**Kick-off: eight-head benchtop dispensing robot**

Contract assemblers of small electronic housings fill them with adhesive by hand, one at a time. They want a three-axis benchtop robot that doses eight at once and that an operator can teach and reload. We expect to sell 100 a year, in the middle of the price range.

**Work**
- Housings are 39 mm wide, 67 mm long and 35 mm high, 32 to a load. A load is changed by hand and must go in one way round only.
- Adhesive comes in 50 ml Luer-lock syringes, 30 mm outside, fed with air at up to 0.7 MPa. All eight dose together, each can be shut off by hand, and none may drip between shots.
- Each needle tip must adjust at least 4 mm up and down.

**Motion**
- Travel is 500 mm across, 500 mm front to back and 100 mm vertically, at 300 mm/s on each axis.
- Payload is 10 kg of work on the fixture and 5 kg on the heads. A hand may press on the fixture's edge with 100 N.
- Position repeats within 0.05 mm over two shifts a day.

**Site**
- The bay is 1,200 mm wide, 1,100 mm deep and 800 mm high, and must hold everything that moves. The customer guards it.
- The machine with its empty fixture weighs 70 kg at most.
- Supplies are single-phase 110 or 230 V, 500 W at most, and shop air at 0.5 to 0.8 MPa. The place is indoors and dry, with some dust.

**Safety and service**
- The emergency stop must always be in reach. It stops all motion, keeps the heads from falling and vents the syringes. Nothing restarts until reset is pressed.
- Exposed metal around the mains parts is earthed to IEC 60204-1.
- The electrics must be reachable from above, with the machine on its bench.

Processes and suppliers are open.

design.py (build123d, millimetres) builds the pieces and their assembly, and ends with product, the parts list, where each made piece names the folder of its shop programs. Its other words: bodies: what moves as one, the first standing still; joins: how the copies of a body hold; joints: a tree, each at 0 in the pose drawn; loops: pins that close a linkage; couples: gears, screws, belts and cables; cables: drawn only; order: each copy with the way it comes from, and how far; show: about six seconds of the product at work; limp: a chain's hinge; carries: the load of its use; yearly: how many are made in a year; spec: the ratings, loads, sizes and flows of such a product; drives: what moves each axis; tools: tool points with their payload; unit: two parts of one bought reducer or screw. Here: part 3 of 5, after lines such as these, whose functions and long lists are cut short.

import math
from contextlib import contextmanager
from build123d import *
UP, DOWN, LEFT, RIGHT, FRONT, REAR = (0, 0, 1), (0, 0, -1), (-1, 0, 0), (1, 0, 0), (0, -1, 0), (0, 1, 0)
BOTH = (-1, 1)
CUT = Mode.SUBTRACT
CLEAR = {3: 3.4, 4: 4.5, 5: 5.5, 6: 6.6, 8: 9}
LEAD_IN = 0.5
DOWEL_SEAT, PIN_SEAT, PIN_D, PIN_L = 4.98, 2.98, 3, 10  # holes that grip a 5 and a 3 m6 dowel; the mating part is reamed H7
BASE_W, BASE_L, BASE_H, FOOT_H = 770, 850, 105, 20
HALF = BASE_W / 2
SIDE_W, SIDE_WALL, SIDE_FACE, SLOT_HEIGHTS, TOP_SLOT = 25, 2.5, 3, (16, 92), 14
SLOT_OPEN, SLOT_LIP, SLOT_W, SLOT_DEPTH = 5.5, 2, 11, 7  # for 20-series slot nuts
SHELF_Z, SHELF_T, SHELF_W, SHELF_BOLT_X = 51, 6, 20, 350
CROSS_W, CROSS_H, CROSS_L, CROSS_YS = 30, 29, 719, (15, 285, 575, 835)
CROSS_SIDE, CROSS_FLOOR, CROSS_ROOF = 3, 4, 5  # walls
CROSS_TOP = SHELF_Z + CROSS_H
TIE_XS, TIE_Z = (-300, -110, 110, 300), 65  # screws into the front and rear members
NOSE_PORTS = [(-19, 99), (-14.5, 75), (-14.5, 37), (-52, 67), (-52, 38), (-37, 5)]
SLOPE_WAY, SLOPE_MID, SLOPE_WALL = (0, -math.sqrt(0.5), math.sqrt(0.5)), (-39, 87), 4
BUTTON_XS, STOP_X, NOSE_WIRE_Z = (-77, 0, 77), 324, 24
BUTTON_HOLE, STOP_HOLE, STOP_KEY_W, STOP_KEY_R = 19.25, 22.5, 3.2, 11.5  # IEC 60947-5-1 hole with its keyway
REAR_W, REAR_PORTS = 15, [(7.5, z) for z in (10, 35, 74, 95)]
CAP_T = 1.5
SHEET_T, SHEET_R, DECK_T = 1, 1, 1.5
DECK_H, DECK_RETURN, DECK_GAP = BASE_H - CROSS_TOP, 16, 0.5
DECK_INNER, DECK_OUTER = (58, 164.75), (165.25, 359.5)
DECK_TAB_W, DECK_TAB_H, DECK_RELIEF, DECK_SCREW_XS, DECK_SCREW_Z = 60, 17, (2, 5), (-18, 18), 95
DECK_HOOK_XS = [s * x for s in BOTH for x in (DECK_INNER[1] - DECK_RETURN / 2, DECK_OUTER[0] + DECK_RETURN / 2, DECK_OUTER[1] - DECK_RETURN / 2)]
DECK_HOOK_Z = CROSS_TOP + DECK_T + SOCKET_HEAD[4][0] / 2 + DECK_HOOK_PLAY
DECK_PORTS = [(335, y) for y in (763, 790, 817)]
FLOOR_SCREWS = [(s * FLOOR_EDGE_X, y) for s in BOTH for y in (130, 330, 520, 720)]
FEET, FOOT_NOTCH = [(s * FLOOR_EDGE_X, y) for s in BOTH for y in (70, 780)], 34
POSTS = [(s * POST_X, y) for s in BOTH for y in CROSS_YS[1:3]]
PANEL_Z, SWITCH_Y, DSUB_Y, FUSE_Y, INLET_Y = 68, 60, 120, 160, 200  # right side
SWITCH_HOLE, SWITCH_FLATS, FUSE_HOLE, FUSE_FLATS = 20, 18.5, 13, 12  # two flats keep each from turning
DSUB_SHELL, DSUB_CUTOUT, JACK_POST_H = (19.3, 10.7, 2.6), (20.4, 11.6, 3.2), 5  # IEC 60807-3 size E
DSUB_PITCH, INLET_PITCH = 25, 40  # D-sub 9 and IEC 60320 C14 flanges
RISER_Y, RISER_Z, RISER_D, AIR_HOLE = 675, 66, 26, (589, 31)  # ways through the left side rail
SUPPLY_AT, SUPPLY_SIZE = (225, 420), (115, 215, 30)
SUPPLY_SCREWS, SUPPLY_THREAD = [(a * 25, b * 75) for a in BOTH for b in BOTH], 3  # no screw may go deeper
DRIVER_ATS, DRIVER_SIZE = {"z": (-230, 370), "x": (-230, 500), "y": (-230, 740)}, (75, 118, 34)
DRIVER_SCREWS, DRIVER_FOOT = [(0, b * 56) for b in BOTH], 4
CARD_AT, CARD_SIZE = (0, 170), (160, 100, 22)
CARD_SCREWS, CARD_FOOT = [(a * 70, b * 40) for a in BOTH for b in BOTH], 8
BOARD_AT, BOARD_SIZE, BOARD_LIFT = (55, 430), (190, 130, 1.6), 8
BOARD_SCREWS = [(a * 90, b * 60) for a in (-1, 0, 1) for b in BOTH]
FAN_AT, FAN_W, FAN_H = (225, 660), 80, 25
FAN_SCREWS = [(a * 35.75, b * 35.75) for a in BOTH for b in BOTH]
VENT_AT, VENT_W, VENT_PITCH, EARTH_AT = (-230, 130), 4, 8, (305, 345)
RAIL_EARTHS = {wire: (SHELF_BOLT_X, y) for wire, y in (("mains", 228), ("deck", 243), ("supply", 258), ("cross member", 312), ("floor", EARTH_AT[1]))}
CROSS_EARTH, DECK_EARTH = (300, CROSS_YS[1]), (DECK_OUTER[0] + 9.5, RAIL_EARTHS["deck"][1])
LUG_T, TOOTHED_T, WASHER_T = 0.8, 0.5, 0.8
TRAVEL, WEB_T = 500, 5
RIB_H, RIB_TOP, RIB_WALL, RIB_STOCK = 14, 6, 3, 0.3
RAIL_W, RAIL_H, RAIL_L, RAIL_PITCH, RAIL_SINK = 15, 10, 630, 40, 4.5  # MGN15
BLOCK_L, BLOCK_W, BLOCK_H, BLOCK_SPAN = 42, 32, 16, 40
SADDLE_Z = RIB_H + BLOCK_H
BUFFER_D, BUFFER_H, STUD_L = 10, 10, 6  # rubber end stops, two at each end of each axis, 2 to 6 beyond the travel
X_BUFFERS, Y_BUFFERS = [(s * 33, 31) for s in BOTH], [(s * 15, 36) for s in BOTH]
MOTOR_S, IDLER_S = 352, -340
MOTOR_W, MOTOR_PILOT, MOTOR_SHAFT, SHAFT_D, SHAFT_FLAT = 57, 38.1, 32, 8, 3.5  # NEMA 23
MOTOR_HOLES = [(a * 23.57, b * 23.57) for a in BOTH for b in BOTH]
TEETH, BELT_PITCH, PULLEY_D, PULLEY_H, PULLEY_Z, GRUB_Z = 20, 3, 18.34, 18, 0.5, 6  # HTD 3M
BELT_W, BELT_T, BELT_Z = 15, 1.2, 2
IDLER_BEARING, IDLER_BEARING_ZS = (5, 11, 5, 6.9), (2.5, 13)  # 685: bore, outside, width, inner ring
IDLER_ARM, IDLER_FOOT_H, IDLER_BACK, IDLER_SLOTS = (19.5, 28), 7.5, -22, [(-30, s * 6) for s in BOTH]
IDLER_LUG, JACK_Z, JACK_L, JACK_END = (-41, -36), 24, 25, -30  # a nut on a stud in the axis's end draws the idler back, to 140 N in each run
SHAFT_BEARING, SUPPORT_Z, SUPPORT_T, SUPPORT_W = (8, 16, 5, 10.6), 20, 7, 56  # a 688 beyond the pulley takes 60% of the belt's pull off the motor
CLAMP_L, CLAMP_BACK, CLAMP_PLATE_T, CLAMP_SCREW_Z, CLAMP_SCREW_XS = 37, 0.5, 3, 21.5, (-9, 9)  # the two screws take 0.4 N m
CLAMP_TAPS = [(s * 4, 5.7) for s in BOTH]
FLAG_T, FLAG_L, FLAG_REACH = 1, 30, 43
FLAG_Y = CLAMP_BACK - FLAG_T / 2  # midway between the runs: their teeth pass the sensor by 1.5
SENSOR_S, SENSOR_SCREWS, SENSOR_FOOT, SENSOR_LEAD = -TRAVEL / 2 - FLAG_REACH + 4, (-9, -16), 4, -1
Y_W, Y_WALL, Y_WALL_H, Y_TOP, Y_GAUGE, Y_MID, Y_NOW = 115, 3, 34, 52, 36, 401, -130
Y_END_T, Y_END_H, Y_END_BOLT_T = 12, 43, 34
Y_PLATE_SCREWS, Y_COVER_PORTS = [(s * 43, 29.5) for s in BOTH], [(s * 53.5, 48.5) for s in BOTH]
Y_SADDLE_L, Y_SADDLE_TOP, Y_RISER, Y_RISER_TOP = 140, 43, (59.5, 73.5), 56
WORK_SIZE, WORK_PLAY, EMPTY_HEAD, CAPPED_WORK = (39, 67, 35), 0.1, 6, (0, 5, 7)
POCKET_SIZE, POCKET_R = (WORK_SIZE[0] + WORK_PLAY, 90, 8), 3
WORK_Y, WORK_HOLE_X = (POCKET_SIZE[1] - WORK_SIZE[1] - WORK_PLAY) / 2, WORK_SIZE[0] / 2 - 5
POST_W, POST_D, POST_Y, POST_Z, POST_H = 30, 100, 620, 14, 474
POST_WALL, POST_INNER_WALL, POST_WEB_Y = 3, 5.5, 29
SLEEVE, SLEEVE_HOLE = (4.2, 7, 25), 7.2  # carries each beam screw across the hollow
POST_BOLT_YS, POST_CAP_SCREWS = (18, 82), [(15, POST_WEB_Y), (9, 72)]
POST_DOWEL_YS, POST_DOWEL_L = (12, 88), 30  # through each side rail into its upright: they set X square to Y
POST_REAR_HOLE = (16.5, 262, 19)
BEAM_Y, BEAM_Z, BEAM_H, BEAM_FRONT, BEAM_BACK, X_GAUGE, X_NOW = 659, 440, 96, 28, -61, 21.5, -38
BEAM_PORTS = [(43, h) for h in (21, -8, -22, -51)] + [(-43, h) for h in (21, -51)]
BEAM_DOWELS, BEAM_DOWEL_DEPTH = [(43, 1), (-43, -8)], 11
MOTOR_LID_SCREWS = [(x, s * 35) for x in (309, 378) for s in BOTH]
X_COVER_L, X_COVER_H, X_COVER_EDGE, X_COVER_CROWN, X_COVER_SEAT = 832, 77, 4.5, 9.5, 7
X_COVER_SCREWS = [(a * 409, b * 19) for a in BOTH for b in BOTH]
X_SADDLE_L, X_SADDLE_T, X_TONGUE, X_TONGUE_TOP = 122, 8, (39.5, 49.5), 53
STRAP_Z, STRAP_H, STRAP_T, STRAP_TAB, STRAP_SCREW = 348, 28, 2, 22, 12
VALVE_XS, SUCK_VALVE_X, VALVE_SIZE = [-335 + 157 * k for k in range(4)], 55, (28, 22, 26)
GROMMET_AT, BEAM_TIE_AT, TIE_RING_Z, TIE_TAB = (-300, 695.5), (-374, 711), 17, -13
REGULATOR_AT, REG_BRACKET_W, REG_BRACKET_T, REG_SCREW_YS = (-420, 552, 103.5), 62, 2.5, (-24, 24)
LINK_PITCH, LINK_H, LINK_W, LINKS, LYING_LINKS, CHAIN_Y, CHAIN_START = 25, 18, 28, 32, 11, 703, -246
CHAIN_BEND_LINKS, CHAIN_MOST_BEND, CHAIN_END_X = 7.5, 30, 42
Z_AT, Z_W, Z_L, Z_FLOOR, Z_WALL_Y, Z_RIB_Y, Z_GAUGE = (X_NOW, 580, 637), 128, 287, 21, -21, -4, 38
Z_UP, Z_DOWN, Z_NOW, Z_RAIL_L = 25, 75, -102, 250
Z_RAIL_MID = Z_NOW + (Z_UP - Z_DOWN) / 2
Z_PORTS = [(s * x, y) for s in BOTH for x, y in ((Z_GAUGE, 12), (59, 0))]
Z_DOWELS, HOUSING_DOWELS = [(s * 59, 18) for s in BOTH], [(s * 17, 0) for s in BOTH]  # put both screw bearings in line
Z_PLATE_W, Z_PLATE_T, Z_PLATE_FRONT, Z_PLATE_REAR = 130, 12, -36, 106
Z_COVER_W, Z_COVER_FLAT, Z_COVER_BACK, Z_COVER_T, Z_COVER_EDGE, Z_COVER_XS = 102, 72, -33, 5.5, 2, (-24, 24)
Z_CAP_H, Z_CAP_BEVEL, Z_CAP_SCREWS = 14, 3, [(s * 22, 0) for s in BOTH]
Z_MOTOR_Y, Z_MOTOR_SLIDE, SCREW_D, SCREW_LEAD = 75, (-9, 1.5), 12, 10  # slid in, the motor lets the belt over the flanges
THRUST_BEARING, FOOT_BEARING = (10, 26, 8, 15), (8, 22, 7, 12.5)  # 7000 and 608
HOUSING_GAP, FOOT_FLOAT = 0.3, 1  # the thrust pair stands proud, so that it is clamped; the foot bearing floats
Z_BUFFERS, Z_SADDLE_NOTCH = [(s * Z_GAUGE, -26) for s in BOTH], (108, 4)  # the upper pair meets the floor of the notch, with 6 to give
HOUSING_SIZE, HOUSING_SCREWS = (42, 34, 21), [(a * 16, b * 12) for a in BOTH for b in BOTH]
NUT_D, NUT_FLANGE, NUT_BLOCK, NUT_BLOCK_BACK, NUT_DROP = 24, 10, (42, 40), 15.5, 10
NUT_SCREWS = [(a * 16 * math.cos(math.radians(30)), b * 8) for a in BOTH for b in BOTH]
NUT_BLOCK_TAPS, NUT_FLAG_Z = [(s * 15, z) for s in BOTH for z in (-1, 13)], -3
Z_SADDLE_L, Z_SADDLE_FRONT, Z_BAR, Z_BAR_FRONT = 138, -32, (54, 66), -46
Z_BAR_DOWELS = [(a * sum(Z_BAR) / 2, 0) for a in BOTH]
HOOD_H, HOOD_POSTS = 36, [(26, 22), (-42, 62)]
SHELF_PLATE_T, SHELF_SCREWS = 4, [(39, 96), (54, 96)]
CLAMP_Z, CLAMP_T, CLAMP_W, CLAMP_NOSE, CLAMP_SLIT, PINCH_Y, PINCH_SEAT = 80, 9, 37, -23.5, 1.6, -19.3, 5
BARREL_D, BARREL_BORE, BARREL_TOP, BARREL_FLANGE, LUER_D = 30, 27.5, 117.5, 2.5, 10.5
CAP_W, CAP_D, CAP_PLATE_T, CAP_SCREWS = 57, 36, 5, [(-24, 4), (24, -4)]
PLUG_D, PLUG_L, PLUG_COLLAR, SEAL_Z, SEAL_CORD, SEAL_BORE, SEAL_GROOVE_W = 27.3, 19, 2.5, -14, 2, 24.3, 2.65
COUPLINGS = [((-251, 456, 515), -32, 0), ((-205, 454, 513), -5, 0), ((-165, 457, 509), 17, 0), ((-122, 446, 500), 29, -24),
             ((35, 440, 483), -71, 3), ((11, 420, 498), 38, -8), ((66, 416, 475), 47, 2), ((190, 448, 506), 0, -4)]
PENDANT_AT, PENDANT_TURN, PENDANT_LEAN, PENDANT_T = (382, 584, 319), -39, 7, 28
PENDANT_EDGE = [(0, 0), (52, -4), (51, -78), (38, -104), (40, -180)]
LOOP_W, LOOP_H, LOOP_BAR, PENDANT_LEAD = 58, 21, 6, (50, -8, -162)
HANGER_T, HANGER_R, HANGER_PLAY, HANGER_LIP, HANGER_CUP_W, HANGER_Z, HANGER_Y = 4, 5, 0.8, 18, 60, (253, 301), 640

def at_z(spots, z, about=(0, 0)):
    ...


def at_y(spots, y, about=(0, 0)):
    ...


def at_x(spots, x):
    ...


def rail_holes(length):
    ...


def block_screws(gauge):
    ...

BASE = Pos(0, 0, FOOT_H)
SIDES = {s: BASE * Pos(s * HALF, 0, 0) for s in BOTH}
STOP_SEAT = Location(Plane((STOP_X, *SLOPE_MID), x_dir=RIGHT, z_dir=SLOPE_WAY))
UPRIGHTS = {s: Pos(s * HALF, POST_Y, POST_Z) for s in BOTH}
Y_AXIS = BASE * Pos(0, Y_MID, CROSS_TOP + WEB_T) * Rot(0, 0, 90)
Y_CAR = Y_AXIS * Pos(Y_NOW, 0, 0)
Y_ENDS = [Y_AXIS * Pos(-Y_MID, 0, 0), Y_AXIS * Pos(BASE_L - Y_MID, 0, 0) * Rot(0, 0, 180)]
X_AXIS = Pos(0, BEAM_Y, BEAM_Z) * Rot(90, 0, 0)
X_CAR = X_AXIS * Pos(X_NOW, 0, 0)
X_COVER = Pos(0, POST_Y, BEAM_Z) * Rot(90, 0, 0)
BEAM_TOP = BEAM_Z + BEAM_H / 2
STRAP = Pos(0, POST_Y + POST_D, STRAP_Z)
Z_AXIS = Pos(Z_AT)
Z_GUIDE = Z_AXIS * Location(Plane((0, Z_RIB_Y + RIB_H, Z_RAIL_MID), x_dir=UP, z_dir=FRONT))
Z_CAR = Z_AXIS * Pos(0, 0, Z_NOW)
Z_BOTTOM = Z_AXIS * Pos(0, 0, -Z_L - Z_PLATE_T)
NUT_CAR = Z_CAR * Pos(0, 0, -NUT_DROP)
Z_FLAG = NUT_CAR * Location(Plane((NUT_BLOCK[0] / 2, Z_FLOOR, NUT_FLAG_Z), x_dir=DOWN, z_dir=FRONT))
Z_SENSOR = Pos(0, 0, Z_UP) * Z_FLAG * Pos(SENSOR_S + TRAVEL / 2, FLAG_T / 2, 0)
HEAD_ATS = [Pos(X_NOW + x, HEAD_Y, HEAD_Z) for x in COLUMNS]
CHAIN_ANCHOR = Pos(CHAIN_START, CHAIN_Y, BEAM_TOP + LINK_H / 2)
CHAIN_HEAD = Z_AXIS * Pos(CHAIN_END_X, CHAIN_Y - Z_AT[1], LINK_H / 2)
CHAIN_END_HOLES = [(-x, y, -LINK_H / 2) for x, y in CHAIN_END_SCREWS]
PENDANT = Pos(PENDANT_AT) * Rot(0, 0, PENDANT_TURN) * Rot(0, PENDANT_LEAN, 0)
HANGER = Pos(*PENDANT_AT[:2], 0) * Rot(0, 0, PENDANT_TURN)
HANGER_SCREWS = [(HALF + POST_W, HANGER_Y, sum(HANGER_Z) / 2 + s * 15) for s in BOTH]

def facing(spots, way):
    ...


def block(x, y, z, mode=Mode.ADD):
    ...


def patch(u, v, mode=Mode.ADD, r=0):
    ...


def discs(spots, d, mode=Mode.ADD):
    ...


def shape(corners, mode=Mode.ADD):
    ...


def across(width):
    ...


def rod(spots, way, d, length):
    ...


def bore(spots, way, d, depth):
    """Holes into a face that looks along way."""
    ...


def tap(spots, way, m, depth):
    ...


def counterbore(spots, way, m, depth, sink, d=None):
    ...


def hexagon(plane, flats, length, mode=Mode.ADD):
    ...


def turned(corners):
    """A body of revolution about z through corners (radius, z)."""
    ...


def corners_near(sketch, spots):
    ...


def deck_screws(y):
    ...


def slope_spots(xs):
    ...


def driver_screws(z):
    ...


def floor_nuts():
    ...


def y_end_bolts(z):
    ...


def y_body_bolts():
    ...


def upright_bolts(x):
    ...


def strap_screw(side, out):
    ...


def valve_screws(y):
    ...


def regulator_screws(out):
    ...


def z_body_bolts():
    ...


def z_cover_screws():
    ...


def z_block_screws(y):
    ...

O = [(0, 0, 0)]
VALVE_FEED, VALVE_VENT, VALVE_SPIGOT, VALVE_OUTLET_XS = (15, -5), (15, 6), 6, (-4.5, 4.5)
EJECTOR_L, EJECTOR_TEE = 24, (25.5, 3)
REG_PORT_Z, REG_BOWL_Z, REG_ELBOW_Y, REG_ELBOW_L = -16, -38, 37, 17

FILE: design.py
def make_drain():
    with BuildPart() as drain:
        turned([(0, -73), (4, -73), (4, -80), (3, -80), (3, -82), (5.5, -82), (5, -95), (2, -95), (2, -99), (0, -99)])
    return drain.part


def make_gauge():
    with BuildPart() as gauge:
        rod([(-27, 0, REG_PORT_Z)], LEFT, 41, 22)
        fillet(gauge.edges().filter_by(GeomType.CIRCLE), 1.5)
        hexagon(Plane((-20, 0, REG_PORT_Z), z_dir=LEFT), 11, 7)
        bore([(-49, 0, REG_PORT_Z)], LEFT, 36, 3)
        rod([(-47, 0, REG_PORT_Z)], LEFT, 4, 1)
        rod([(-47.6, 0, REG_PORT_Z)], (0, 0.7, -0.7), 1, 14)  # pointer
        rod([(-46, 0, REG_PORT_Z)], LEFT, 2, 1.5)
    return gauge.part


def make_gauge_dial():
    with BuildPart() as dial:
        rod([(-46, 0, REG_PORT_Z)], LEFT, 36, 1)
        bore([(-47, 0, REG_PORT_Z)], LEFT, 2, 1)
        with BuildSketch(Plane((-47, 0, REG_PORT_Z), x_dir=UP, z_dir=LEFT)):
            with PolarLocations(15, 11, -135, 270, endpoint=True):
                Rectangle(3, 0.6)
        extrude(amount=-0.3, mode=CUT)
    return dial.part


def make_bulkhead(socket):
    with BuildPart() as fitting:
        hexagon(Plane.XY, 14, 3)
        rod([(0, 0, -12)], UP, 12, 19 if socket else 20)
        if not socket:
            turned([(0, 8), (3.5, 8), (3.5, 10), (5.5, 10), (5.5, 12), (0, 12)])
        bore([(0, 0, 12)], UP, 9 if socket else 4, 11)
    return fitting.part


def make_tie_mount():
    with BuildPart() as mount:
        block(across(10), (TIE_TAB - 5, 6), (0, 2))
        block(across(8), across(10), (0, TIE_RING_Z - 7))
        rod([(-2, 0, TIE_RING_Z)], RIGHT, 18, 4)
        bore([(-5, 0, TIE_RING_Z)], LEFT, 15.4, 10)
        bore([(0, TIE_TAB, 0)], DOWN, CLEAR[4], 2)
    return mount.part


def make_grommet(hole, wall, rim, height):
    r, inner = hole / 2, hole / 2 - 1.5
    with BuildPart() as grommet:
        turned([(inner, height), (r + rim / 2, height), (r + rim, 0), (r, 0), (r, -wall), (r + 0.4, -wall), (r - 0.4, -wall - 1.5), (inner, -wall - 1.5)])
    return grommet.part


def make_riser_bush():
    r, inner, end = RISER_D / 2 - 0.1, RISER_D / 2 - 1.2, -SIDE_W - POST_INNER_WALL
    with BuildPart() as bush:
        turned([(inner, 1.5), (r + 1.5, 1.5), (r + 1.5, 0), (r, 0), (r, -SIDE_WALL), (r + 0.5, -SIDE_WALL), (r, -SIDE_WALL - 3), (r, end + 1), (r - LEAD_IN, end), (inner, end)])
    return bush.part


# Bought: controls and electrics


BUTTON_L, STOP_L, SWITCH_THREAD, BUTTON_NUT_H, STOP_NUT_H = 32, 42, 16, 3, 5  # lengths over the terminals


def make_push_button():
    with BuildPart() as button:
        turned([(0, -BUTTON_L), (8.5, -BUTTON_L), (8.5, -SWITCH_THREAD), (9.5, -SWITCH_THREAD), (9.5, 0), (11, 0), (11, 0.8), (9.5, 2), (8, 2), (8, 0.8), (6.5, 0.8), (6.5, 2), (0, 2.2)])
    return button.part


def make_stop_body():
    with BuildPart() as body:
        turned([(0, -STOP_L), (10.5, -STOP_L), (10.5, -SWITCH_THREAD), (11, -SWITCH_THREAD), (11, 0), (15, 0), (15, 3), (14, 13), (0, 13)])
        rod([(0, STOP_KEY_R, 0)], DOWN, STOP_KEY_W - 0.2, SLOPE_WALL - 0.5)  # key
    return body.part


def make_stop_nut():
    with BuildPart() as nut:
        rod(O, UP, 29, STOP_NUT_H)
        with PolarLocations(14.8, 8):
            Cylinder(1.5, 4 * STOP_NUT_H, mode=CUT)
        bore(O, DOWN, 22, STOP_NUT_H)
    return nut.part


def make_stop_mushroom():
    with BuildPart() as mushroom:
        with BuildSketch(Plane.XZ) as section:
            shape([(0, 13), (20, 13), (20, 20), (10, 22), (10, 21.3), (0, 21.3)])
            fillet(corners_near(section, [(20, 20), (20, 13)]), 2)
        revolve(axis=Axis.Z)
    return mushroom.part


def make_mains_inlet():
    with BuildPart() as inlet:
        with BuildSketch():
            SlotOverall(INLET_PITCH + 10, 25)
            discs([(s * INLET_PITCH / 2, 0) for s in BOTH], CLEAR[3], CUT)
        extrude(amount=3)
        with BuildSketch():
            RectangleRounded(28.4, 21.4, 4.5)
        extrude(amount=-42)
        with BuildSketch(Plane.XY.offset(3)):
            shape([(-12, -8), (12, -8), (12, 3), (7, 8), (-7, 8), (-12, 3)])
            with Locations((-7, -2), (7, -2), (0, 2)):
                Rectangle(2, 4, mode=CUT)
        extrude(amount=-16, mode=CUT)
    return inlet.part


def flatten(flats, length):
    for s in BOTH:
        block((s * (flats / 2 - 0.1), s * flats), across(2 * flats), (-length, 0), CUT)


def make_mains_switch():
    with BuildPart() as switch:
        turned([(0, -19), (9.5, -19), (9.5, -6), (10.5, -SIDE_FACE), (9.9, -SIDE_FACE), (9.9, 0), (11.5, 0), (11.5, 2), (0, 2)])
        flatten(SWITCH_FLATS, 19)
        with BuildSketch(Plane.YZ):
            shape([(-7, 2), (7, 2), (7, 6), (0, 3.5), (-7, 3)])
        extrude(amount=6, both=True)
    return switch.part


FUSE_L = 32

def make_fuse_holder():
    r = FUSE_HOLE / 2
    with BuildPart() as holder:
        turned([(0, -FUSE_L), (r - 0.5, -FUSE_L), (r - 0.5, -6), (r + 0.5, -SIDE_FACE), (r - 0.1, -SIDE_FACE), (r - 0.1, 0), (r + 1, 0), (r + 1, 2), (5, 2), (5, 4), (0, 4)])
        flatten(FUSE_FLATS, FUSE_L)
        block(across(10), across(1.2), (2.5, 4), CUT)  # the cap opens with a coin
    return holder.part


DSUB_HOOD, JACK_D, JACK_PITCH, JACK_SEAT = 30, 2.85, 0.635, 14  # 4-40 UNC


def make_dsub_socket():
    with BuildPart() as socket:
        with BuildSketch():
            RectangleRounded(31, 13, 2)
            discs([(s * DSUB_PITCH / 2, 0) for s in BOTH], CLEAR[3], CUT)
        extrude(amount=1)
        with BuildSketch(Plane.XY.offset(-10)):
            SlotOverall(16.4, 8)
        extrude(amount=17)
        with BuildSketch():
            RectangleRounded(*DSUB_SHELL)
        extrude(amount=-DSUB_HOOD)  # hood over the soldered joints
    return socket.part


def make_dsub_plug():
    with BuildPart() as plug:
        with BuildSketch(Plane.XZ):
            shape([(-16, 3.5), (16, 3.5), (16, 14), (8, 30), (5, 44), (-5, 44), (-8, 30), (-16, 14)])
        extrude(amount=7, both=True)
        for s in BOTH:
            block((s * 9.5, s * 16), across(14), (0, 1 + JACK_POST_H), CUT)
        counterbore([(s * DSUB_PITCH / 2, 0, 44) for s in BOTH], UP, 3, 44, 44 - JACK_SEAT, 6.4)
        with BuildSketch():
            SlotOverall(16.4, 8)
        extrude(amount=7, mode=CUT)
    return plug.part


def make_jack_post():
    with BuildPart() as post:
        hexagon(Plane.XY, 4.75, JACK_POST_H)
        rod(O, DOWN, 3, 6)
        bore([(0, 0, JACK_POST_H)], UP, JACK_D, 4.5)
    return post.part


def make_jack_screw():
    with BuildPart() as screw:
        rod(O, UP, 6, 22)
        rod(O, DOWN, JACK_D, JACK_SEAT - JACK_POST_H + 2.5)
    return screw.part


def make_power_supply():
    w, l, h = SUPPLY_SIZE
    with BuildPart() as supply:
        block(across(w), across(l), (0, h))
        block(across(w - 4), (-l / 2, 16 - l / 2), (8, h), CUT)
        block(across(88), (2 - l / 2, 16 - l / 2), (8, 22))  # covered terminal strip
        with Locations((0, 40, h)):
            with GridLocations(8, 0, 11, 1):
                Box(3, 90, 2, mode=CUT)
        tap(at_z(SUPPLY_SCREWS, 0), DOWN, 4, SUPPLY_THREAD + 1)
    return supply.part


def make_stepper_driver():
    w, l, h = DRIVER_SIZE
    with BuildPart() as driver:
        block(across(w), across(l), (0, DRIVER_FOOT))
        block(across(w), across(l - 20), (0, h))
        with Locations((-5, 0, h)):
            with GridLocations(7, 0, 8, 1):
                Box(4, l, 14, mode=CUT)
        for y in ((-42, -12), (4, 42)):  # signal and power plugs
            block((w / 2, w / 2 + 10), y, (10, 24))
        bore(at_z(DRIVER_SCREWS, 0), DOWN, CLEAR[4], DRIVER_FOOT)
    return driver.part


def make_motion_card():
    w, l, h = CARD_SIZE
    with BuildPart() as card:
        block(across(w), across(l), (0, CARD_FOOT))
        block(across(w - 30), across(l - 30), (0, h))
        for s in BOTH:  # rows of keyed plugs
            block(across(w - 30), (s * (l / 2 - 12), s * l / 2), (8, 20))
            block((s * (w / 2 - 12), s * w / 2), across(l - 34), (8, 20))
        bore(at_z(CARD_SCREWS, 0), DOWN, CLEAR[4], CARD_FOOT)
    return card.part


def make_fan():
    with BuildPart() as fan:
        with BuildSketch():
            RectangleRounded(FAN_W, FAN_W, 4)
            Circle(FAN_W / 2 - 2, mode=CUT)
        extrude(amount=FAN_H)
        rod(O, UP, 32, FAN_H - 2)
        block(across(FAN_W), across(4), (0, 2))
        with PolarLocations(25, 7):
            with Locations(Pos(0, 0, 13) * Rot(40, 0, 0)):
                Box(21, 18, 1)
        bore(at_z(FAN_SCREWS, 0), DOWN, 4.3, FAN_H)
    return fan.part


def pendant_outline():
    with BuildSketch(Plane.XZ) as outline:
        shape(PENDANT_EDGE + [(-x, z) for x, z in PENDANT_EDGE[:0:-1]])
        for corner, radius in zip(PENDANT_EDGE[1:], (7, 24, 40, 14)):
            fillet(corners_near(outline, [corner, (-corner[0], corner[1])]), radius)
    return outline.sketch


SCREEN = ((-29, 29), (-62, -16))


def make_pendant_front():
    with BuildPart() as shell:
        extrude(pendant_outline(), PENDANT_T / 2, dir=FRONT)
        fillet(shell.edges().group_by(Axis.Y)[0], 5)
        block(SCREEN[0], (-PENDANT_T / 2, 2.5 - PENDANT_T / 2), SCREEN[1], CUT)
        rod([PENDANT_LEAD], LEFT, 9, 14)  # strain relief
    return shell.part


def make_pendant_back():
    with BuildPart() as shell:
        extrude(pendant_outline(), PENDANT_T / 2, dir=REAR)
        fillet(shell.edges().group_by(Axis.Y)[-1], 5)
        with BuildSketch(Plane.XZ):
            patch(across(LOOP_W), (-20, LOOP_H), r=11)
            patch(across(LOOP_W - 2 * LOOP_BAR), (-14, LOOP_H - LOOP_BAR), CUT, r=5)
        extrude(amount=-LOOP_BAR)
    return shell.part


def make_pendant_screen():
    with BuildPart() as screen:
        block(SCREEN[0], (1.5 - PENDANT_T / 2, 2.5 - PENDANT_T / 2), SCREEN[1])
    return screen.part


KEYS = ["wwww", "dddb", "drdb", "dddr", "wwwb", "wwwb", "wwwb"]  # white, dark, blue and red key caps, row by row


def make_pendant_keys(kind):
    with BuildPart() as keys:
        with BuildSketch(Plane.XZ.offset(PENDANT_T / 2)):
            with Locations(*[((k - 1.5) * 14.5, -77 - row * 13.5) for row, line in enumerate(KEYS) for k, key in enumerate(line) if key == kind]):
                RectangleRounded(12, 10, 2)
        extrude(amount=1.5)
    return keys.part


# Workpieces


def make_workpiece():
    w, l, h = WORK_SIZE
    with BuildPart() as work:
        with BuildSketch(Plane.XZ) as section:
            patch(across(w), (0, h))
            chamfer(section.vertices(), 2.5)
            patch(across(w - 14), (h - 0.6, h), CUT)
        extrude(amount=l / 2, both=True)
        bore([(a * WORK_HOLE_X, -l / 2, h / 2 + b * (h / 2 - 5)) for a in BOTH for b in BOTH], FRONT, 3, 6)
        bore([(0, -l / 2, h / 2 + 1)], FRONT, 21, l - 6)
    return work.part


def make_workpiece_end():
    w, l, h = WORK_SIZE
    with BuildPart() as end:
        with BuildSketch(Plane.XZ.offset(l / 2)):
            patch(across(w), (POCKET_SIZE[2] + 0.5, h), r=3)
            discs([(s * WORK_HOLE_X, h - 5) for s in BOTH], 4, CUT)
        extrude(amount=2)
        rod([(0, -l / 2 - 2, h / 2 + 1)], FRONT, 13, 9)
        rod([(0, -l / 2 - 11, h / 2 + 1)], FRONT, 18, 11)
        rod([(0, -l / 2, h / 2 + 1)], REAR, 21, 8)
    return end.part


def make_workpiece_plug():
    with BuildPart() as plug:
        turned([(0, 0), (10, 0), (10, 5), (8, 7), (0, 7)])
    return plug.part


# Drag chain: links lie on the beam, bend over a few pivots and run straight back to the carriage


def chain_pivots(bends):
    x, z, heading, pivots = 0, 0, 0, [(0, 0, 0)]
    for bend in bends:
        heading += bend
        x, z = x + LINK_PITCH * math.cos(math.radians(heading)), z + LINK_PITCH * math.sin(math.radians(heading))
        pivots.append((x, z, heading))
    return pivots


def chain_bends(travel):
    """The angle at each pivot, with the carriage moved by travel."""
    goal = CHAIN_HEAD.position - CHAIN_ANCHOR.position + Vector(travel, 0, 0)
    start, angle = 17 + travel / 2 / LINK_PITCH, 23

    def bends(start, angle):
        return [angle * max(0, min(k + 0.5, start + CHAIN_BEND_LINKS) - max(k - 0.5, start)) for k in range(LINKS)]

    def miss(start, angle):
        x, z, _ = chain_pivots(bends(start, angle))[-1]
        return x - goal.X, z - goal.Z

    for _ in range(12):
        (x, z), (x1, z1), (x2, z2) = miss(start, angle), miss(start + 0.01, angle), miss(start, angle + 0.01)
        det = ((x1 - x) * (z2 - z) - (x2 - x) * (z1 - z)) / 0.01
        start, angle = start - (x * (z2 - z) - z * (x2 - x)) / det, angle - (z * (x1 - x) - x * (z1 - z)) / det
    return bends(start, angle)


CHAIN_BENDS = chain_bends(0)
CHAIN_PIVOTS = chain_pivots(CHAIN_BENDS)
LINK_ATS = [CHAIN_ANCHOR * Pos(x, 0, z) * Rot(0, -after[2], 0) for (x, z, _), after in zip(CHAIN_PIVOTS, CHAIN_PIVOTS[1:])]
LINK_BODIES = ["frame" if k < LYING_LINKS else f"link {k + 1}" for k in range(LINKS)]  # links that never lift count as frame


# Assembly, step by step: each call places copies, names their body and adds them to the order

PLACES, BODIES, JOINS, ORDER = {}, {"frame": []}, [], []
AT_WORK = [ORDER]


def toward(frame, way):
    return [round(v, 5) for v in (frame * Pos(way)).position - frame.position]


def place(piece, at, body="frame"):
    PLACES.setdefault(piece, []).append(at)
    name = f"{piece}-{len(PLACES[piece])}"
    BODIES.setdefault(body, []).append(name)
    return name


def step(names, way=None, travel=40, **how):
    AT_WORK[-1].append({"put": names, **({"from": list(way), "travel": travel} if way else {}), **how})
    return names


def fit(piece, at, way=None, travel=40, body="frame", **how):
    return step([place(piece, at, body)], way, travel, **how)[0]


def fit_all(piece, ats, way, travel=40, body="frame", **how):
    return step([place(piece, at, body) for at in ats], way, travel, **how)


def screws(piece, frame, spots, way, body="frame", travel=None):
    length = float(piece.rpartition("x")[2]) if piece[-1].isdigit() and "x" in piece else 10
    return fit_all(piece, [frame * at for at in facing(spots, way)], toward(frame, way), travel or length + 2, body)


def join(names, other, how):
    JOINS.extend([name, other, how] for name in names)


@contextmanager
def aside(name, way=None, travel=60, **how):
    """What is built on the bench first, and then put in as one."""
    AT_WORK.append([])
    yield
    steps = AT_WORK.pop()
    AT_WORK[-1].append({"group": name, "steps": steps})
    step(["@" + name], way, travel, **how)


def dowels(d, length, frame, spots, way, depth, holder, body="frame"):
    """Pins pressed so deep into a face that looks along way."""
    sunk = [tuple(Vector(spot) - Vector(way) * depth) for spot in spots]
    join(screws(f"Dowel {d}x{length}", frame, sunk, way, body), holder, "press")


def bearing(kind, at, inner_body, outer_body, way):
    return step([place(f"{kind} inner ring", at, inner_body), place(f"{kind} outer ring", at, outer_body)], way, 60)


def pulley_on_shaft(face, lift, body):
    pulley = face * Pos(0, 0, lift + PULLEY_Z)
    fit("Drive pulley", pulley, toward(face, UP), 30, body)
    screws("Set screw M4x4", pulley, [(SHAFT_FLAT + 4, 0, GRUB_Z)], RIGHT, body, 10)


def motor(axis, face, lift, body, way=None):
    step([place(f"{axis} motor", face, body), place(f"{axis} rotor", face, f"{axis.lower()} rotor")], way)
    pulley_on_shaft(face, lift, f"{axis.lower()} rotor")


def guides(prefix, frame, length, gauge, now, fixed, moving):
    up = toward(frame, UP)
    fit_all(prefix + "rail", [frame * Pos(0, s * gauge, RIB_H) for s in BOTH], up, 40, fixed)
    screws("Socket screw M3x10", frame, [(x, s * gauge, RIB_H + RAIL_H - RAIL_SINK) for s in BOTH for x in rail_holes(length)], UP, fixed)
    for x in (now - BLOCK_SPAN, now + BLOCK_SPAN):
        fit_all(prefix + "block", [frame * Pos(x, s * gauge, RIB_H) for s in BOTH], None, body=moving,
                path=[toward(frame, (length / 2 + BLOCK_L / 2 + 1 - x, 0, 0)), toward(frame, (0, 0, 40))])


def end_stops(frame, spots, way, spacers, body="frame"):
    """Buffers on the ends of spacers, so that a crash only presses them."""
    for length in (*spacers, 0):
        screws(f"Spacer M4x{length}" if length else "Buffer", frame, spots, way, body, STUD_L + 2)
        spots = [tuple(Vector(spot) + Vector(way) * length) for spot in spots]


def earth_lug(frame, spot, way, fastener):
    for piece, lift in (("Toothed washer", 0), ("Earth lug", TOOTHED_T), (fastener, LUG_T + TOOTHED_T)):
        screws(piece, frame, [tuple(Vector(spot) + Vector(way) * lift)], way, travel=14)


def home_sensor(at, body):
    fit("Home sensor", at, toward(at, UP), 40, body)
    screws("Socket screw M3x8", at, [(x, 0, SENSOR_FOOT) for x in SENSOR_SCREWS], UP, body)


def jack_nut(frame):
    at = frame * facing([(IDLER_S + IDLER_LUG[1], 0, JACK_Z)], RIGHT)[0]
    fit("Nut M4", at, path=[toward(frame, (JACK_END - IDLER_LUG[1] + 1, 0, 0)), toward(frame, (0, 0, 20))])


def belt_axis(axis, frame, gauge, now, car_body, motor_seat):
    up, down, idler, car = toward(frame, UP), toward(frame, DOWN), frame * Pos(IDLER_S, 0, 0), frame * Pos(now, 0, 0)
    guides("Guide ", frame, RAIL_L, gauge, now, "frame", car_body)
    with aside(f"{axis} motor with pulley", down, 90):
        motor(axis, frame * Pos(MOTOR_S, 0, -WEB_T), WEB_T, "frame")
    fit("Shaft spacer", frame * Pos(MOTOR_S, 0, PULLEY_Z + PULLEY_H), up, 15, f"{axis.lower()} rotor")
    screws(f"Support sleeve {SUPPORT_Z - motor_seat}", frame, at_z(MOTOR_HOLES, motor_seat, (MOTOR_S, 0)), UP)
    with aside(f"{axis} shaft support", up, 30):
        over = frame * Pos(MOTOR_S, 0, SUPPORT_Z)
        support = fit("Shaft support", over)
        rings = bearing("Shaft bearing", over * Pos(0, 0, SUPPORT_T - LEAD_IN - SHAFT_BEARING[2]), f"{axis.lower()} rotor", "frame", up)
        join(rings[1:], support, "press")
    screws("Button screw M4x40", over, at_z(MOTOR_HOLES, SUPPORT_T), UP)
    home_sensor(frame * Pos(SENSOR_S, FLAG_Y, 0), "frame")
    with aside(f"{axis} idler unit", path=[toward(frame, (JACK_END - IDLER_LUG[0] + 1, 0, 0)), toward(frame, (0, 0, 40))]):
        wheel, spin = idler * Pos(0, 0, PULLEY_Z), f"{axis.lower()} idler"
        pulley = fit("Idler pulley", wheel, body=spin)
        low = bearing("Idler bearing", wheel * Pos(0, 0, IDLER_BEARING_ZS[0]), "frame", spin, down)
        fit("Idler spacer", wheel * Pos(0, 0, IDLER_BEARING_ZS[0] + IDLER_BEARING[2]), up, 20)
        high = bearing("Idler bearing", wheel * Pos(0, 0, IDLER_BEARING_ZS[1]), "frame", spin, up)
        join([low[1], high[1]], pulley, "press")
        fit("Idler pin", wheel * Pos(0, 0, IDLER_BEARING_ZS[0]), down)
        fit("Idler bracket", idler, up)
        fit("Nut M5", idler * Pos(0, 0, IDLER_ARM[1]), up, 10)
    screws("Socket screw M4x12", idler, at_z(IDLER_SLOTS, IDLER_FOOT_H), UP)
    fit("Long belt", frame * Pos((MOTOR_S + IDLER_S) / 2, 0, BELT_Z), in_place="wound")  # laid round both pulleys, its ends in the clamp
    with aside(f"{axis} belt clamp", up):
        fit("Belt post", car, body=car_body)
        fit("Belt plate", car * Pos(0, PULLEY_D / 2 + BELT_T + CLAMP_PLATE_T, 0) * Rot(90, 0, 0), toward(frame, REAR), 20, car_body)
        fit("Home flag", car * Pos(0, CLAMP_BACK, 0) * Rot(90, 0, 0), toward(frame, FRONT), 20, car_body)
        screws("Socket screw M3x14", car, [(x, CLAMP_BACK - FLAG_T, CLAMP_SCREW_Z) for x in CLAMP_SCREW_XS], FRONT, car_body)


def build_frame():
    crosses = [BASE * Pos(0, y, SHELF_Z) * Rot(0, 0, 180 * (y == CROSS_YS[-1])) for y in CROSS_YS]
    fit("Left rail", SIDES[-1])
    screws("Wire grommet", SIDES[-1], at_x([AIR_HOLE], 0), LEFT)
    screws("Wire grommet", SIDES[-1], at_x([AIR_HOLE], SIDE_W), RIGHT)
    join(screws("Riser bush", SIDES[-1], [(SIDE_W, RISER_Y, RISER_Z)], RIGHT, travel=35), "Left rail-1", "snap")
    fit_all("Cross member", crosses, UP, 70)
    fit("Right rail", SIDES[1], RIGHT)
    screws("Socket screw M6x10", BASE, [(s * SHELF_BOLT_X, y, SHELF_Z + CROSS_FLOOR) for s in BOTH for y in CROSS_YS], UP, travel=40)
    for spot in at_z(RAIL_EARTHS.values(), SHELF_Z) + at_z([CROSS_EARTH], CROSS_TOP):
        earth_lug(BASE, spot, UP, "Button screw M4x8")
    screws("Switch grommet", SIDES[1], [(-SIDE_W, SWITCH_Y, PANEL_Z)], LEFT)
    for side, rail in ((-1, "Left rail-1"), (1, "Right rail-1")):
        dowels(5, POST_DOWEL_L, SIDES[side], [(0, POST_Y + y, RISER_Z) for y in POST_DOWEL_YS], (side, 0, 0), SIDE_W, rail)
    for y in REG_SCREW_YS:
        fit("Slot nut M4", SIDES[-1] * facing([(SLOT_LIP, REGULATOR_AT[1] + y, SLOT_HEIGHTS[1])], (0, 0, 1))[0] * Rot(0, -90, 0), REAR, 340)
    for y in POST_BOLT_YS:
        fit_all("Slot nut M5", [SIDES[s] * Pos(-s * SLOT_LIP, POST_Y + y, z) * Rot(0, s * 90, 0) for s in BOTH for z in SLOT_HEIGHTS], REAR, 230)
    with aside("front member with switches", FRONT):
        fit("Front member", BASE)
        screws("Wire grommet", BASE, [(x, 0, NOSE_WIRE_Z) for x in (*BUTTON_XS, STOP_X)], REAR)
        screws("Socket screw M4x8", BASE, [(x, 0, DECK_HOOK_Z) for x in DECK_HOOK_XS], REAR)
        screws("Push button", BASE, slope_spots(BUTTON_XS), SLOPE_WAY, travel=BUTTON_L + 2)
        step([place("Stop button", BASE * STOP_SEAT), place("Stop mushroom", BASE * STOP_SEAT)], SLOPE_WAY, STOP_L + 2)
        for nut, xs, height, length in (("Button nut", BUTTON_XS, BUTTON_NUT_H, BUTTON_L), ("Stop nut", [STOP_X], STOP_NUT_H, STOP_L)):  # in by the windows
            fit_all(nut, [BASE * Pos(x - STOP_X, 0, 0) * STOP_SEAT * Pos(0, 0, -SLOPE_WALL - height) for x in xs], None,
                    path=[toward(STOP_SEAT, (0, 0, SLOPE_WALL - length - 0.5)), [0, 40, 0]])
    screws("Socket screw M5x8", BASE, [(x, CROSS_SIDE, TIE_Z) for x in TIE_XS], REAR, travel=40)
    fit("Rear member", BASE * Pos(0, BASE_L, 0), REAR)
    screws("Socket screw M5x8", BASE, [(x, BASE_L - CROSS_SIDE, TIE_Z) for x in TIE_XS], FRONT, travel=40)
    for side in BOTH:
        out, cap = (side, 0, 0), Location(Plane.YZ.offset(side * (HALF + CAP_T / 2) - CAP_T / 2))
        for piece, frame, ports in (("Front cap", BASE, NOSE_PORTS), ("Rear cap", BASE * Pos(0, BASE_L, 0), REAR_PORTS)):
            fit(piece, frame * cap, out)
            screws("Button screw M3x8", frame, at_x(ports, side * (HALF + CAP_T)), out)
    panel = {y: BASE * Location(Plane((HALF, y, PANEL_Z), x_dir=REAR, z_dir=RIGHT)) for y in (SWITCH_Y, DSUB_Y, FUSE_Y, INLET_Y)}
    join([fit("Mains switch", panel[SWITCH_Y], RIGHT), fit("Fuse holder", panel[FUSE_Y], RIGHT)], "Right rail-1", "snap")
    for piece, y, pitch, flange, fastener in (("Mains inlet", INLET_Y, INLET_PITCH, 3, "Button screw M3x6"), ("Pendant socket", DSUB_Y, DSUB_PITCH, 1, "Jack post")):
        fit(piece, panel[y], RIGHT, 50)
        screws(fastener, panel[y], [(s * pitch / 2, 0, flange) for s in BOTH], UP)
    fit("Pendant plug", panel[DSUB_Y], RIGHT)
    screws("Jack screw", panel[DSUB_Y], [(s * DSUB_PITCH / 2, 0, JACK_SEAT) for s in BOTH], UP, travel=45)


def build_decks():
    """Last on the base, when it is wired: each goes in nose down, under its hooks, and is lowered at the rear."""
    tilt = {"at": [0, DECK_GAP, FOOT_H + DECK_SCREW_Z], "axis": RIGHT, "angle": 2}
    for piece, edges, side in (("Inner deck", DECK_INNER, -1), ("Inner deck", DECK_INNER, 1), ("Left deck", DECK_OUTER, -1), ("Right deck", DECK_OUTER, 1)):
        at, past_saddle = BASE * Pos(side * sum(edges) / 2, 0, CROSS_TOP), [[side * 30, 0, 0]] * (edges == DECK_INNER)
        with aside(f"{piece.lower()} {len(PLACES.get(piece, [])) + 1}", turn=tilt, path=[[0, 5, 0], *past_saddle, [0, 0, 40]]):
            panel = fit(piece, at)
            join(screws("Clinch nut M4", at, [(x, BASE_L - DECK_T, DECK_SCREW_Z - CROSS_TOP) for x in DECK_SCREW_XS], FRONT, travel=5), panel, "press")
            if piece == "Right deck":
                join([fit("Clinch nut M4", BASE * Pos(*DECK_EARTH, CROSS_TOP + DECK_T), UP, 5)], panel, "press")
                earth_lug(BASE, (*DECK_EARTH, CROSS_TOP), DOWN, "Button screw M4x6")
                ports = [BASE * Pos(x, y, BASE_H) for x, y in DECK_PORTS]
                step([place("Pedal socket", ports[0]), place("Station socket", ports[1]), place("Air bulkhead", ports[2])], UP, 20)
                fit_all("Panel nut M12", [port * Pos(0, 0, -DECK_T - 3) for port in ports], DOWN, 12)
    screws("Button screw M4x20", BASE, deck_screws(BASE_L + REAR_W), REAR)


def build_y():
    fit("Y body", Y_AXIS, UP)
    screws("Socket screw M4x10", Y_AXIS, y_body_bolts(), UP)
    belt_axis("Y", Y_AXIS, Y_GAUGE, Y_NOW, "table", 0)
    fit("Y saddle", Y_CAR, UP, body="table")
    screws("Socket screw M3x12", Y_CAR, at_z(block_screws(Y_GAUGE) + CLAMP_TAPS, Y_SADDLE_TOP - 4.5), UP, "table", 20)
    for end, name, spacers in zip(Y_ENDS, ("front", "rear"), ([55], [55, 50])):
        with aside(f"{name} end block with stops", UP):
            fit("Y end block", end)
            end_stops(end, at_x(Y_BUFFERS, Y_END_T), RIGHT, spacers)
        screws("Socket screw M4x30", end, y_end_bolts(Y_END_H - 5), UP, travel=40)
    screws(f"Set screw M4x{JACK_L}", Y_AXIS, [(IDLER_S + JACK_END - JACK_L, 0, JACK_Z)], LEFT, travel=JACK_L + Y_END_T)
    jack_nut(Y_AXIS)
    fit("Y cover", Y_ENDS[0], UP)
    for end in Y_ENDS:
        fit("Y end plate", end * Location(Plane.YZ.offset(-CAP_T)), toward(end, LEFT))
        screws("Button screw M4x10", end, at_x(Y_PLATE_SCREWS, -CAP_T), LEFT)
        screws("Button screw M3x8", end, at_x(Y_COVER_PORTS, -CAP_T), LEFT)


def build_floor():
    top = BASE * Pos(0, 0, SHEET_T)
    screws("Spacer M4x50", BASE, at_z(POSTS, SHELF_Z), DOWN, travel=12)
    fit_all("Foot", [BASE * Pos(x, y) for x, y in FEET], DOWN, 15)
    with aside("floor with electrics", DOWN, 80):
        floor = fit("Floor", BASE)
        join(fit_all("Standoff M3x8", [BASE * Pos(spot) for spot in at_z(BOARD_SCREWS, 0, BOARD_AT)], DOWN, 12), floor, "press")
        join([fit("Earth stud", BASE * Pos(*EARTH_AT), DOWN, 15)], floor, "press")
        join(screws("Clinch nut M4", BASE, floor_nuts(), DOWN, travel=5), floor, "press")
        earth_lug(top, (*EARTH_AT, 0), UP, "Nut M4")
        step([place("Power supply", top * Pos(*SUPPLY_AT)), place("Motion card", top * Pos(*CARD_AT)), place("Fan", top * Pos(*FAN_AT)),
              *[place("Stepper driver", top * Pos(*at)) for at in DRIVER_ATS.values()]], UP)
        screws("Socket screw M4x8", top, driver_screws(DRIVER_FOOT), UP)
        screws("Socket screw M4x12", top, at_z(CARD_SCREWS, CARD_FOOT, CARD_AT), UP)
        screws("Socket screw M4x30", top, at_z(FAN_SCREWS, FAN_H, FAN_AT), UP)
        for piece, z in (("Washer M4", 0), ("Toothed washer", -WASHER_T), ("Button screw M4x5", -WASHER_T - TOOTHED_T)):
            screws(piece, BASE, at_z(SUPPLY_SCREWS, z, SUPPLY_AT), DOWN)
        fit("Interface board", BASE * Pos(*BOARD_AT, BOARD_LIFT), UP)
        screws("Button screw M3x6", BASE, at_z(BOARD_SCREWS, BOARD_LIFT + BOARD_SIZE[2], BOARD_AT), UP)
    screws("Button screw M4x8", BASE, at_z(FLOOR_SCREWS + POSTS, 0), DOWN)


def build_bridge():
    for side, piece in ((-1, "Left upright"), (1, "Right upright")):
        fit(piece, UPRIGHTS[side], (side, 0, 0))
        screws("Socket screw M5x12", UPRIGHTS[side], upright_bolts(side * POST_INNER_WALL), (side, 0, 0), travel=40)
        if side < 0:  # the beam goes sideways into the left upright, and the right one closes the bridge
            screws("Upright grommet", UPRIGHTS[-1], [(-POST_REAR_HOLE[0], POST_D, POST_REAR_HOLE[1])], REAR)
            with aside("beam with dowels", RIGHT, 20):
                beam = fit("Beam", X_AXIS)
                for end in BOTH:
                    dowels(5, 16, X_AXIS, at_x(BEAM_DOWELS, end * HALF), (end, 0, 0), BEAM_DOWEL_DEPTH, beam)
        screws("Screw sleeve", X_AXIS, at_x(BEAM_PORTS, side * (HALF + POST_INNER_WALL)), (side, 0, 0), travel=POST_W)
        screws("Button screw M4x40", X_AXIS, at_x(BEAM_PORTS, side * (HALF + POST_INNER_WALL + SLEEVE[2])), (side, 0, 0))
        cap = UPRIGHTS[side] * Pos(0, 0, POST_H)
        fit("Upright cap", cap if side > 0 else cap * Pos(0, 0, CAP_T) * Rot(0, 180, 0), UP)
        screws("Button screw M3x8", cap, [(side * x, y, CAP_T) for x, y in POST_CAP_SCREWS], UP)
    screws(f"Set screw M4x{JACK_L}", X_AXIS, [(IDLER_S + JACK_END, 0, JACK_Z)], RIGHT)
    belt_axis("X", X_AXIS, X_GAUGE, X_NOW, "carriage", RIB_H)
    jack_nut(X_AXIS)
    for side in BOTH:
        end_stops(X_AXIS, at_x(X_BUFFERS, side * HALF), (-side, 0, 0), [60])
    fit("Motor lid", X_AXIS * Pos(0, 0, BEAM_BACK - CAP_T), REAR)
    screws("Button screw M3x6", X_AXIS, at_z(MOTOR_LID_SCREWS, BEAM_BACK - CAP_T), DOWN)
    fit("X saddle", X_CAR, FRONT, body="carriage")
    screws("Socket screw M3x8", X_CAR, at_z(block_screws(X_GAUGE) + CLAMP_TAPS, SADDLE_Z + X_SADDLE_T - 3.5), UP, "carriage", 15)
    fit("X cover", X_COVER, FRONT)
    screws("Button screw M4x12", X_COVER, at_z(X_COVER_SCREWS, X_COVER_SEAT), UP)

def build_z():
    plate_top = Z_AXIS * Pos(0, 0, Z_PLATE_T)
    fit("Z body", Z_AXIS, FRONT, body="carriage")
    screws("Socket screw M4x16", Z_AXIS, z_body_bolts(), FRONT, "carriage")
    for z, way in ((0, UP), (-Z_L, DOWN)):
        dowels(PIN_D, PIN_L, Z_AXIS, at_z(Z_DOWELS, z), way, PIN_L / 2, "Z body-1", "carriage")
    home_sensor(Z_SENSOR, "carriage")
    with aside("ball screw unit", FRONT):
        nut = NUT_CAR * Pos(0, 0, -NUT_BLOCK[1] / 2)
        step([place("Ball screw", Z_AXIS, "z screw"), place("Ball nut", nut, "head")])
        fit("Nut block", NUT_CAR, UP, 180, "head")
        screws("Socket screw M4x20", nut, at_z(NUT_SCREWS, -NUT_FLANGE), DOWN, "head")
        fit("Home flag", Z_FLAG * Pos(0, FLAG_T, 0) * Rot(90, 0, 0), RIGHT, 10, "head")
        screws("Socket screw M3x6", Z_FLAG, [(x, FLAG_T, CLAMP_SCREW_Z) for x in CLAMP_SCREW_XS], REAR, "head")
        with aside("thrust bearing unit", UP):
            fit("Bearing housing", Z_AXIS * Pos(0, 0, -HOUSING_GAP), body="carriage")
            dowels(PIN_D, PIN_L, Z_AXIS, at_z(HOUSING_DOWELS, -HOUSING_GAP), UP, PIN_L / 2, "Bearing housing-1", "carriage")
            for k in (2, 1):  # back to back
                bearing("Thrust bearing", Z_AXIS * Pos(0, 0, -k * THRUST_BEARING[2]), "z screw", "carriage", UP)
        fit("Locknut", Z_AXIS, UP, body="z screw")
    guides("Z guide ", Z_GUIDE, Z_RAIL_L, Z_GAUGE, Z_NOW - Z_RAIL_MID, "carriage", "head")
    with aside("top plate with motor", UP, 60):
        fit("Z top plate", Z_AXIS, body="carriage")
        with aside("Z motor with pulley", DOWN):
            motor("Z", Z_AXIS * Pos(0, Z_MOTOR_Y, 0) * Rot(0, 0, 180), Z_PLATE_T, "carriage")
        screws("Socket screw M4x20", plate_top, at_z(MOTOR_HOLES, 0, (0, Z_MOTOR_Y)), UP, "carriage")
        fit("Chain shelf", Z_AXIS, DOWN, body="carriage")
        screws("Button screw M4x12", Z_AXIS, at_z(SHELF_SCREWS, -SHELF_PLATE_T), DOWN, "carriage")
        end_stops(Z_AXIS, at_z(Z_BUFFERS, 0), DOWN, [], "carriage")
    screws("Socket screw M4x25", plate_top, at_z(Z_PORTS, 0), UP, "carriage")
    screws("Socket screw M4x20", plate_top, at_z(HOUSING_SCREWS, 0), UP, "carriage")
    join(bearing("Foot bearing", Z_AXIS * Pos(0, 0, -Z_L - FOOT_BEARING[2]), "z screw", "carriage", DOWN)[:1], "Ball screw-1", "press")
    with aside("bottom plate with stops", DOWN, 50):
        fit("Z bottom plate", Z_BOTTOM, body="carriage")
        end_stops(Z_BOTTOM, at_z(Z_BUFFERS, Z_PLATE_T), UP, [25], "carriage")
    screws("Socket screw M4x20", Z_BOTTOM, at_z(Z_PORTS, 4.5), DOWN, "carriage", 30)
    fit("Z end cap", Z_BOTTOM, DOWN, 20, "carriage")
    screws("Socket screw M4x16", Z_BOTTOM, at_z(Z_CAP_SCREWS, 6 - Z_CAP_H), DOWN, "carriage", 25)
    pulley_on_shaft(Z_AXIS, Z_PLATE_T, "z screw")
    fit("Z belt", plate_top * Pos(0, Z_MOTOR_Y / 2, BELT_Z) * Rot(0, 0, 90), body="carriage", in_place="wound")  # slipped over with the motor slid in
    fit("Z saddle", Z_CAR, FRONT, body="head")
    screws("Socket screw M3x12", Z_CAR, z_block_screws(Z_SADDLE_FRONT + 3.5), FRONT, "head", 20)
    screws("Socket screw M4x16", NUT_CAR, at_y(NUT_BLOCK_TAPS, Z_SADDLE_FRONT + 4.5), FRONT, "head", 25)  # tightened at the top of the stroke, where the screw centres its nut
    dowels(5, 16, Z_CAR, at_y(Z_BAR_DOWELS, Z_BAR_FRONT), FRONT, 12, "Z saddle-1", "head")
    fit("Z cover", Z_AXIS * Pos(0, Z_COVER_BACK, 0), FRONT, body="carriage")
    screws("Button screw M4x12", Z_AXIS * Pos(0, Z_COVER_BACK, 0), z_cover_screws(), FRONT, "carriage")
    screws("Spacer M4x35", plate_top, at_z(HOOD_POSTS, 0), UP, "carriage", 12)
    fit("Hood", plate_top, UP, body="carriage")
    fit("Tie mount", HOOD_TIE, UP, body="carriage")
    screws("Button screw M4x10", plate_top, [(*HOOD_POSTS[0], HOOD_H + 2), (*HOOD_POSTS[1], HOOD_H)], UP, "carriage")


HOOD_TIE = Z_AXIS * Pos(HOOD_POSTS[0][0] + TIE_TAB, HOOD_POSTS[0][1], Z_PLATE_T + HOOD_H) * Rot(0, 0, 90)
BEAM_TIE = Pos(*BEAM_TIE_AT, BEAM_TOP)
REGULATOR = Pos(REGULATOR_AT)


def valve_port(x, port, side):
    return (x + side * (VALVE_SIZE[0] / 2 + VALVE_SPIGOT), STRAP.position.Y + STRAP_T + port[0], STRAP_Z + port[1])


def ejector_port(x, side):
    return tuple(Vector(valve_port(x, VALVE_VENT, 1)) + Vector(EJECTOR_L * (side > 0), *EJECTOR_TEE))


def build_services():
    fit("Chain anchor", CHAIN_ANCHOR, UP)
    screws("Button screw M4x8", CHAIN_ANCHOR * Pos(0, 0, 1.5), CHAIN_END_HOLES, UP)
    fit("Chain head", CHAIN_HEAD, UP, body="carriage")
    screws("Button screw M4x6", CHAIN_HEAD * Pos(0, 0, 1.5), CHAIN_END_HOLES, UP, "carriage")
    for at, body in zip(LINK_ATS, LINK_BODIES):
        fit("Chain link", at, body=body, in_place="threaded")  # snapped link to link round the leads
    fit("Beam grommet", Pos(*GROMMET_AT, BEAM_TOP), UP, 15)
    fit("Tie mount", BEAM_TIE, UP)
    screws("Button screw M4x8", BEAM_TIE, [(0, TIE_TAB, 2)], UP)
    with aside("strap with valves", REAR):
        fit("Valve strap", STRAP)
        valves = fit_all("Solenoid valve", [STRAP * Pos(x, STRAP_T, 0) for x in (*VALVE_XS, SUCK_VALVE_X)], REAR)
        screws("Button screw M3x30", STRAP, valve_screws(0), FRONT)
        screws("Nyloc nut M3", STRAP, valve_screws(STRAP_T + VALVE_SIZE[1]), REAR)
        ejectors = fit_all("Vacuum ejector", [Pos(valve_port(x, VALVE_VENT, 1)) for x in VALVE_XS], None, path=[[VALVE_SPIGOT, 0, 0], [0, 40, 0]])
        for ejector, valve in zip(ejectors, valves):  # stems and plugs are gripped by the ports' collets
            join([ejector], valve, "press")
        join(screws("Blanking plug", Location(), [valve_port(VALVE_XS[-1], VALVE_FEED, 1)], RIGHT), valves[-2], "press")
        for k, side in ((0, -1), (-1, 1)):
            join(screws("Small blanking plug", Location(), [ejector_port(VALVE_XS[k], side)], (side, 0, 0)), ejectors[k], "press")
    for side in BOTH:
        screws("Button screw M3x6", STRAP, strap_screw(side, STRAP_T), (side, 0, 0))
    fit("Regulator bracket", REGULATOR, LEFT)
    screws("Button screw M4x8", REGULATOR, regulator_screws(REG_BRACKET_T), LEFT)
    step([place(part, REGULATOR) for part in ("Regulator", "Filter bowl", "Filter element", "Drain", "Gauge", "Gauge dial")], DOWN, 50)
    fit("Regulator nut", REGULATOR * Pos(0, 0, REG_BRACKET_T), UP, 45)


def build_pendant():
    fit("Pendant hanger", HANGER, path=[[5, 0, 0], [0, -60, 0]])
    screws("Button screw M3x8", Pos(HANGER_T, 0, 0), HANGER_SCREWS, RIGHT)
    parts = ("Pendant back", "Pendant front", "Pendant screen", "White keys", "Dark keys", "Blue keys", "Red keys")
    join(step([place(part, PENDANT) for part in parts], path=[toward(PENDANT, (0, 0, HANGER_LIP + 2)), toward(PENDANT, (0, -50, 0))])[:2], "Pendant hanger-1", "rests")


def cap_at(k):
    """The underside of a head's cap plate; the cap of the empty head lies on its clamp."""
    return HEAD_ATS[k] * Pos(0, 0, CLAMP_Z + CLAMP_T + CAP_PLATE_T + PLUG_COLLAR if k == EMPTY_HEAD else BARREL_TOP + PLUG_COLLAR)


def coupling_at(k):
    return Pos(COUPLINGS[k][0]) * Rot(COUPLINGS[k][2], 0, 0) * Rot(0, 180 - COUPLINGS[k][1], 0)
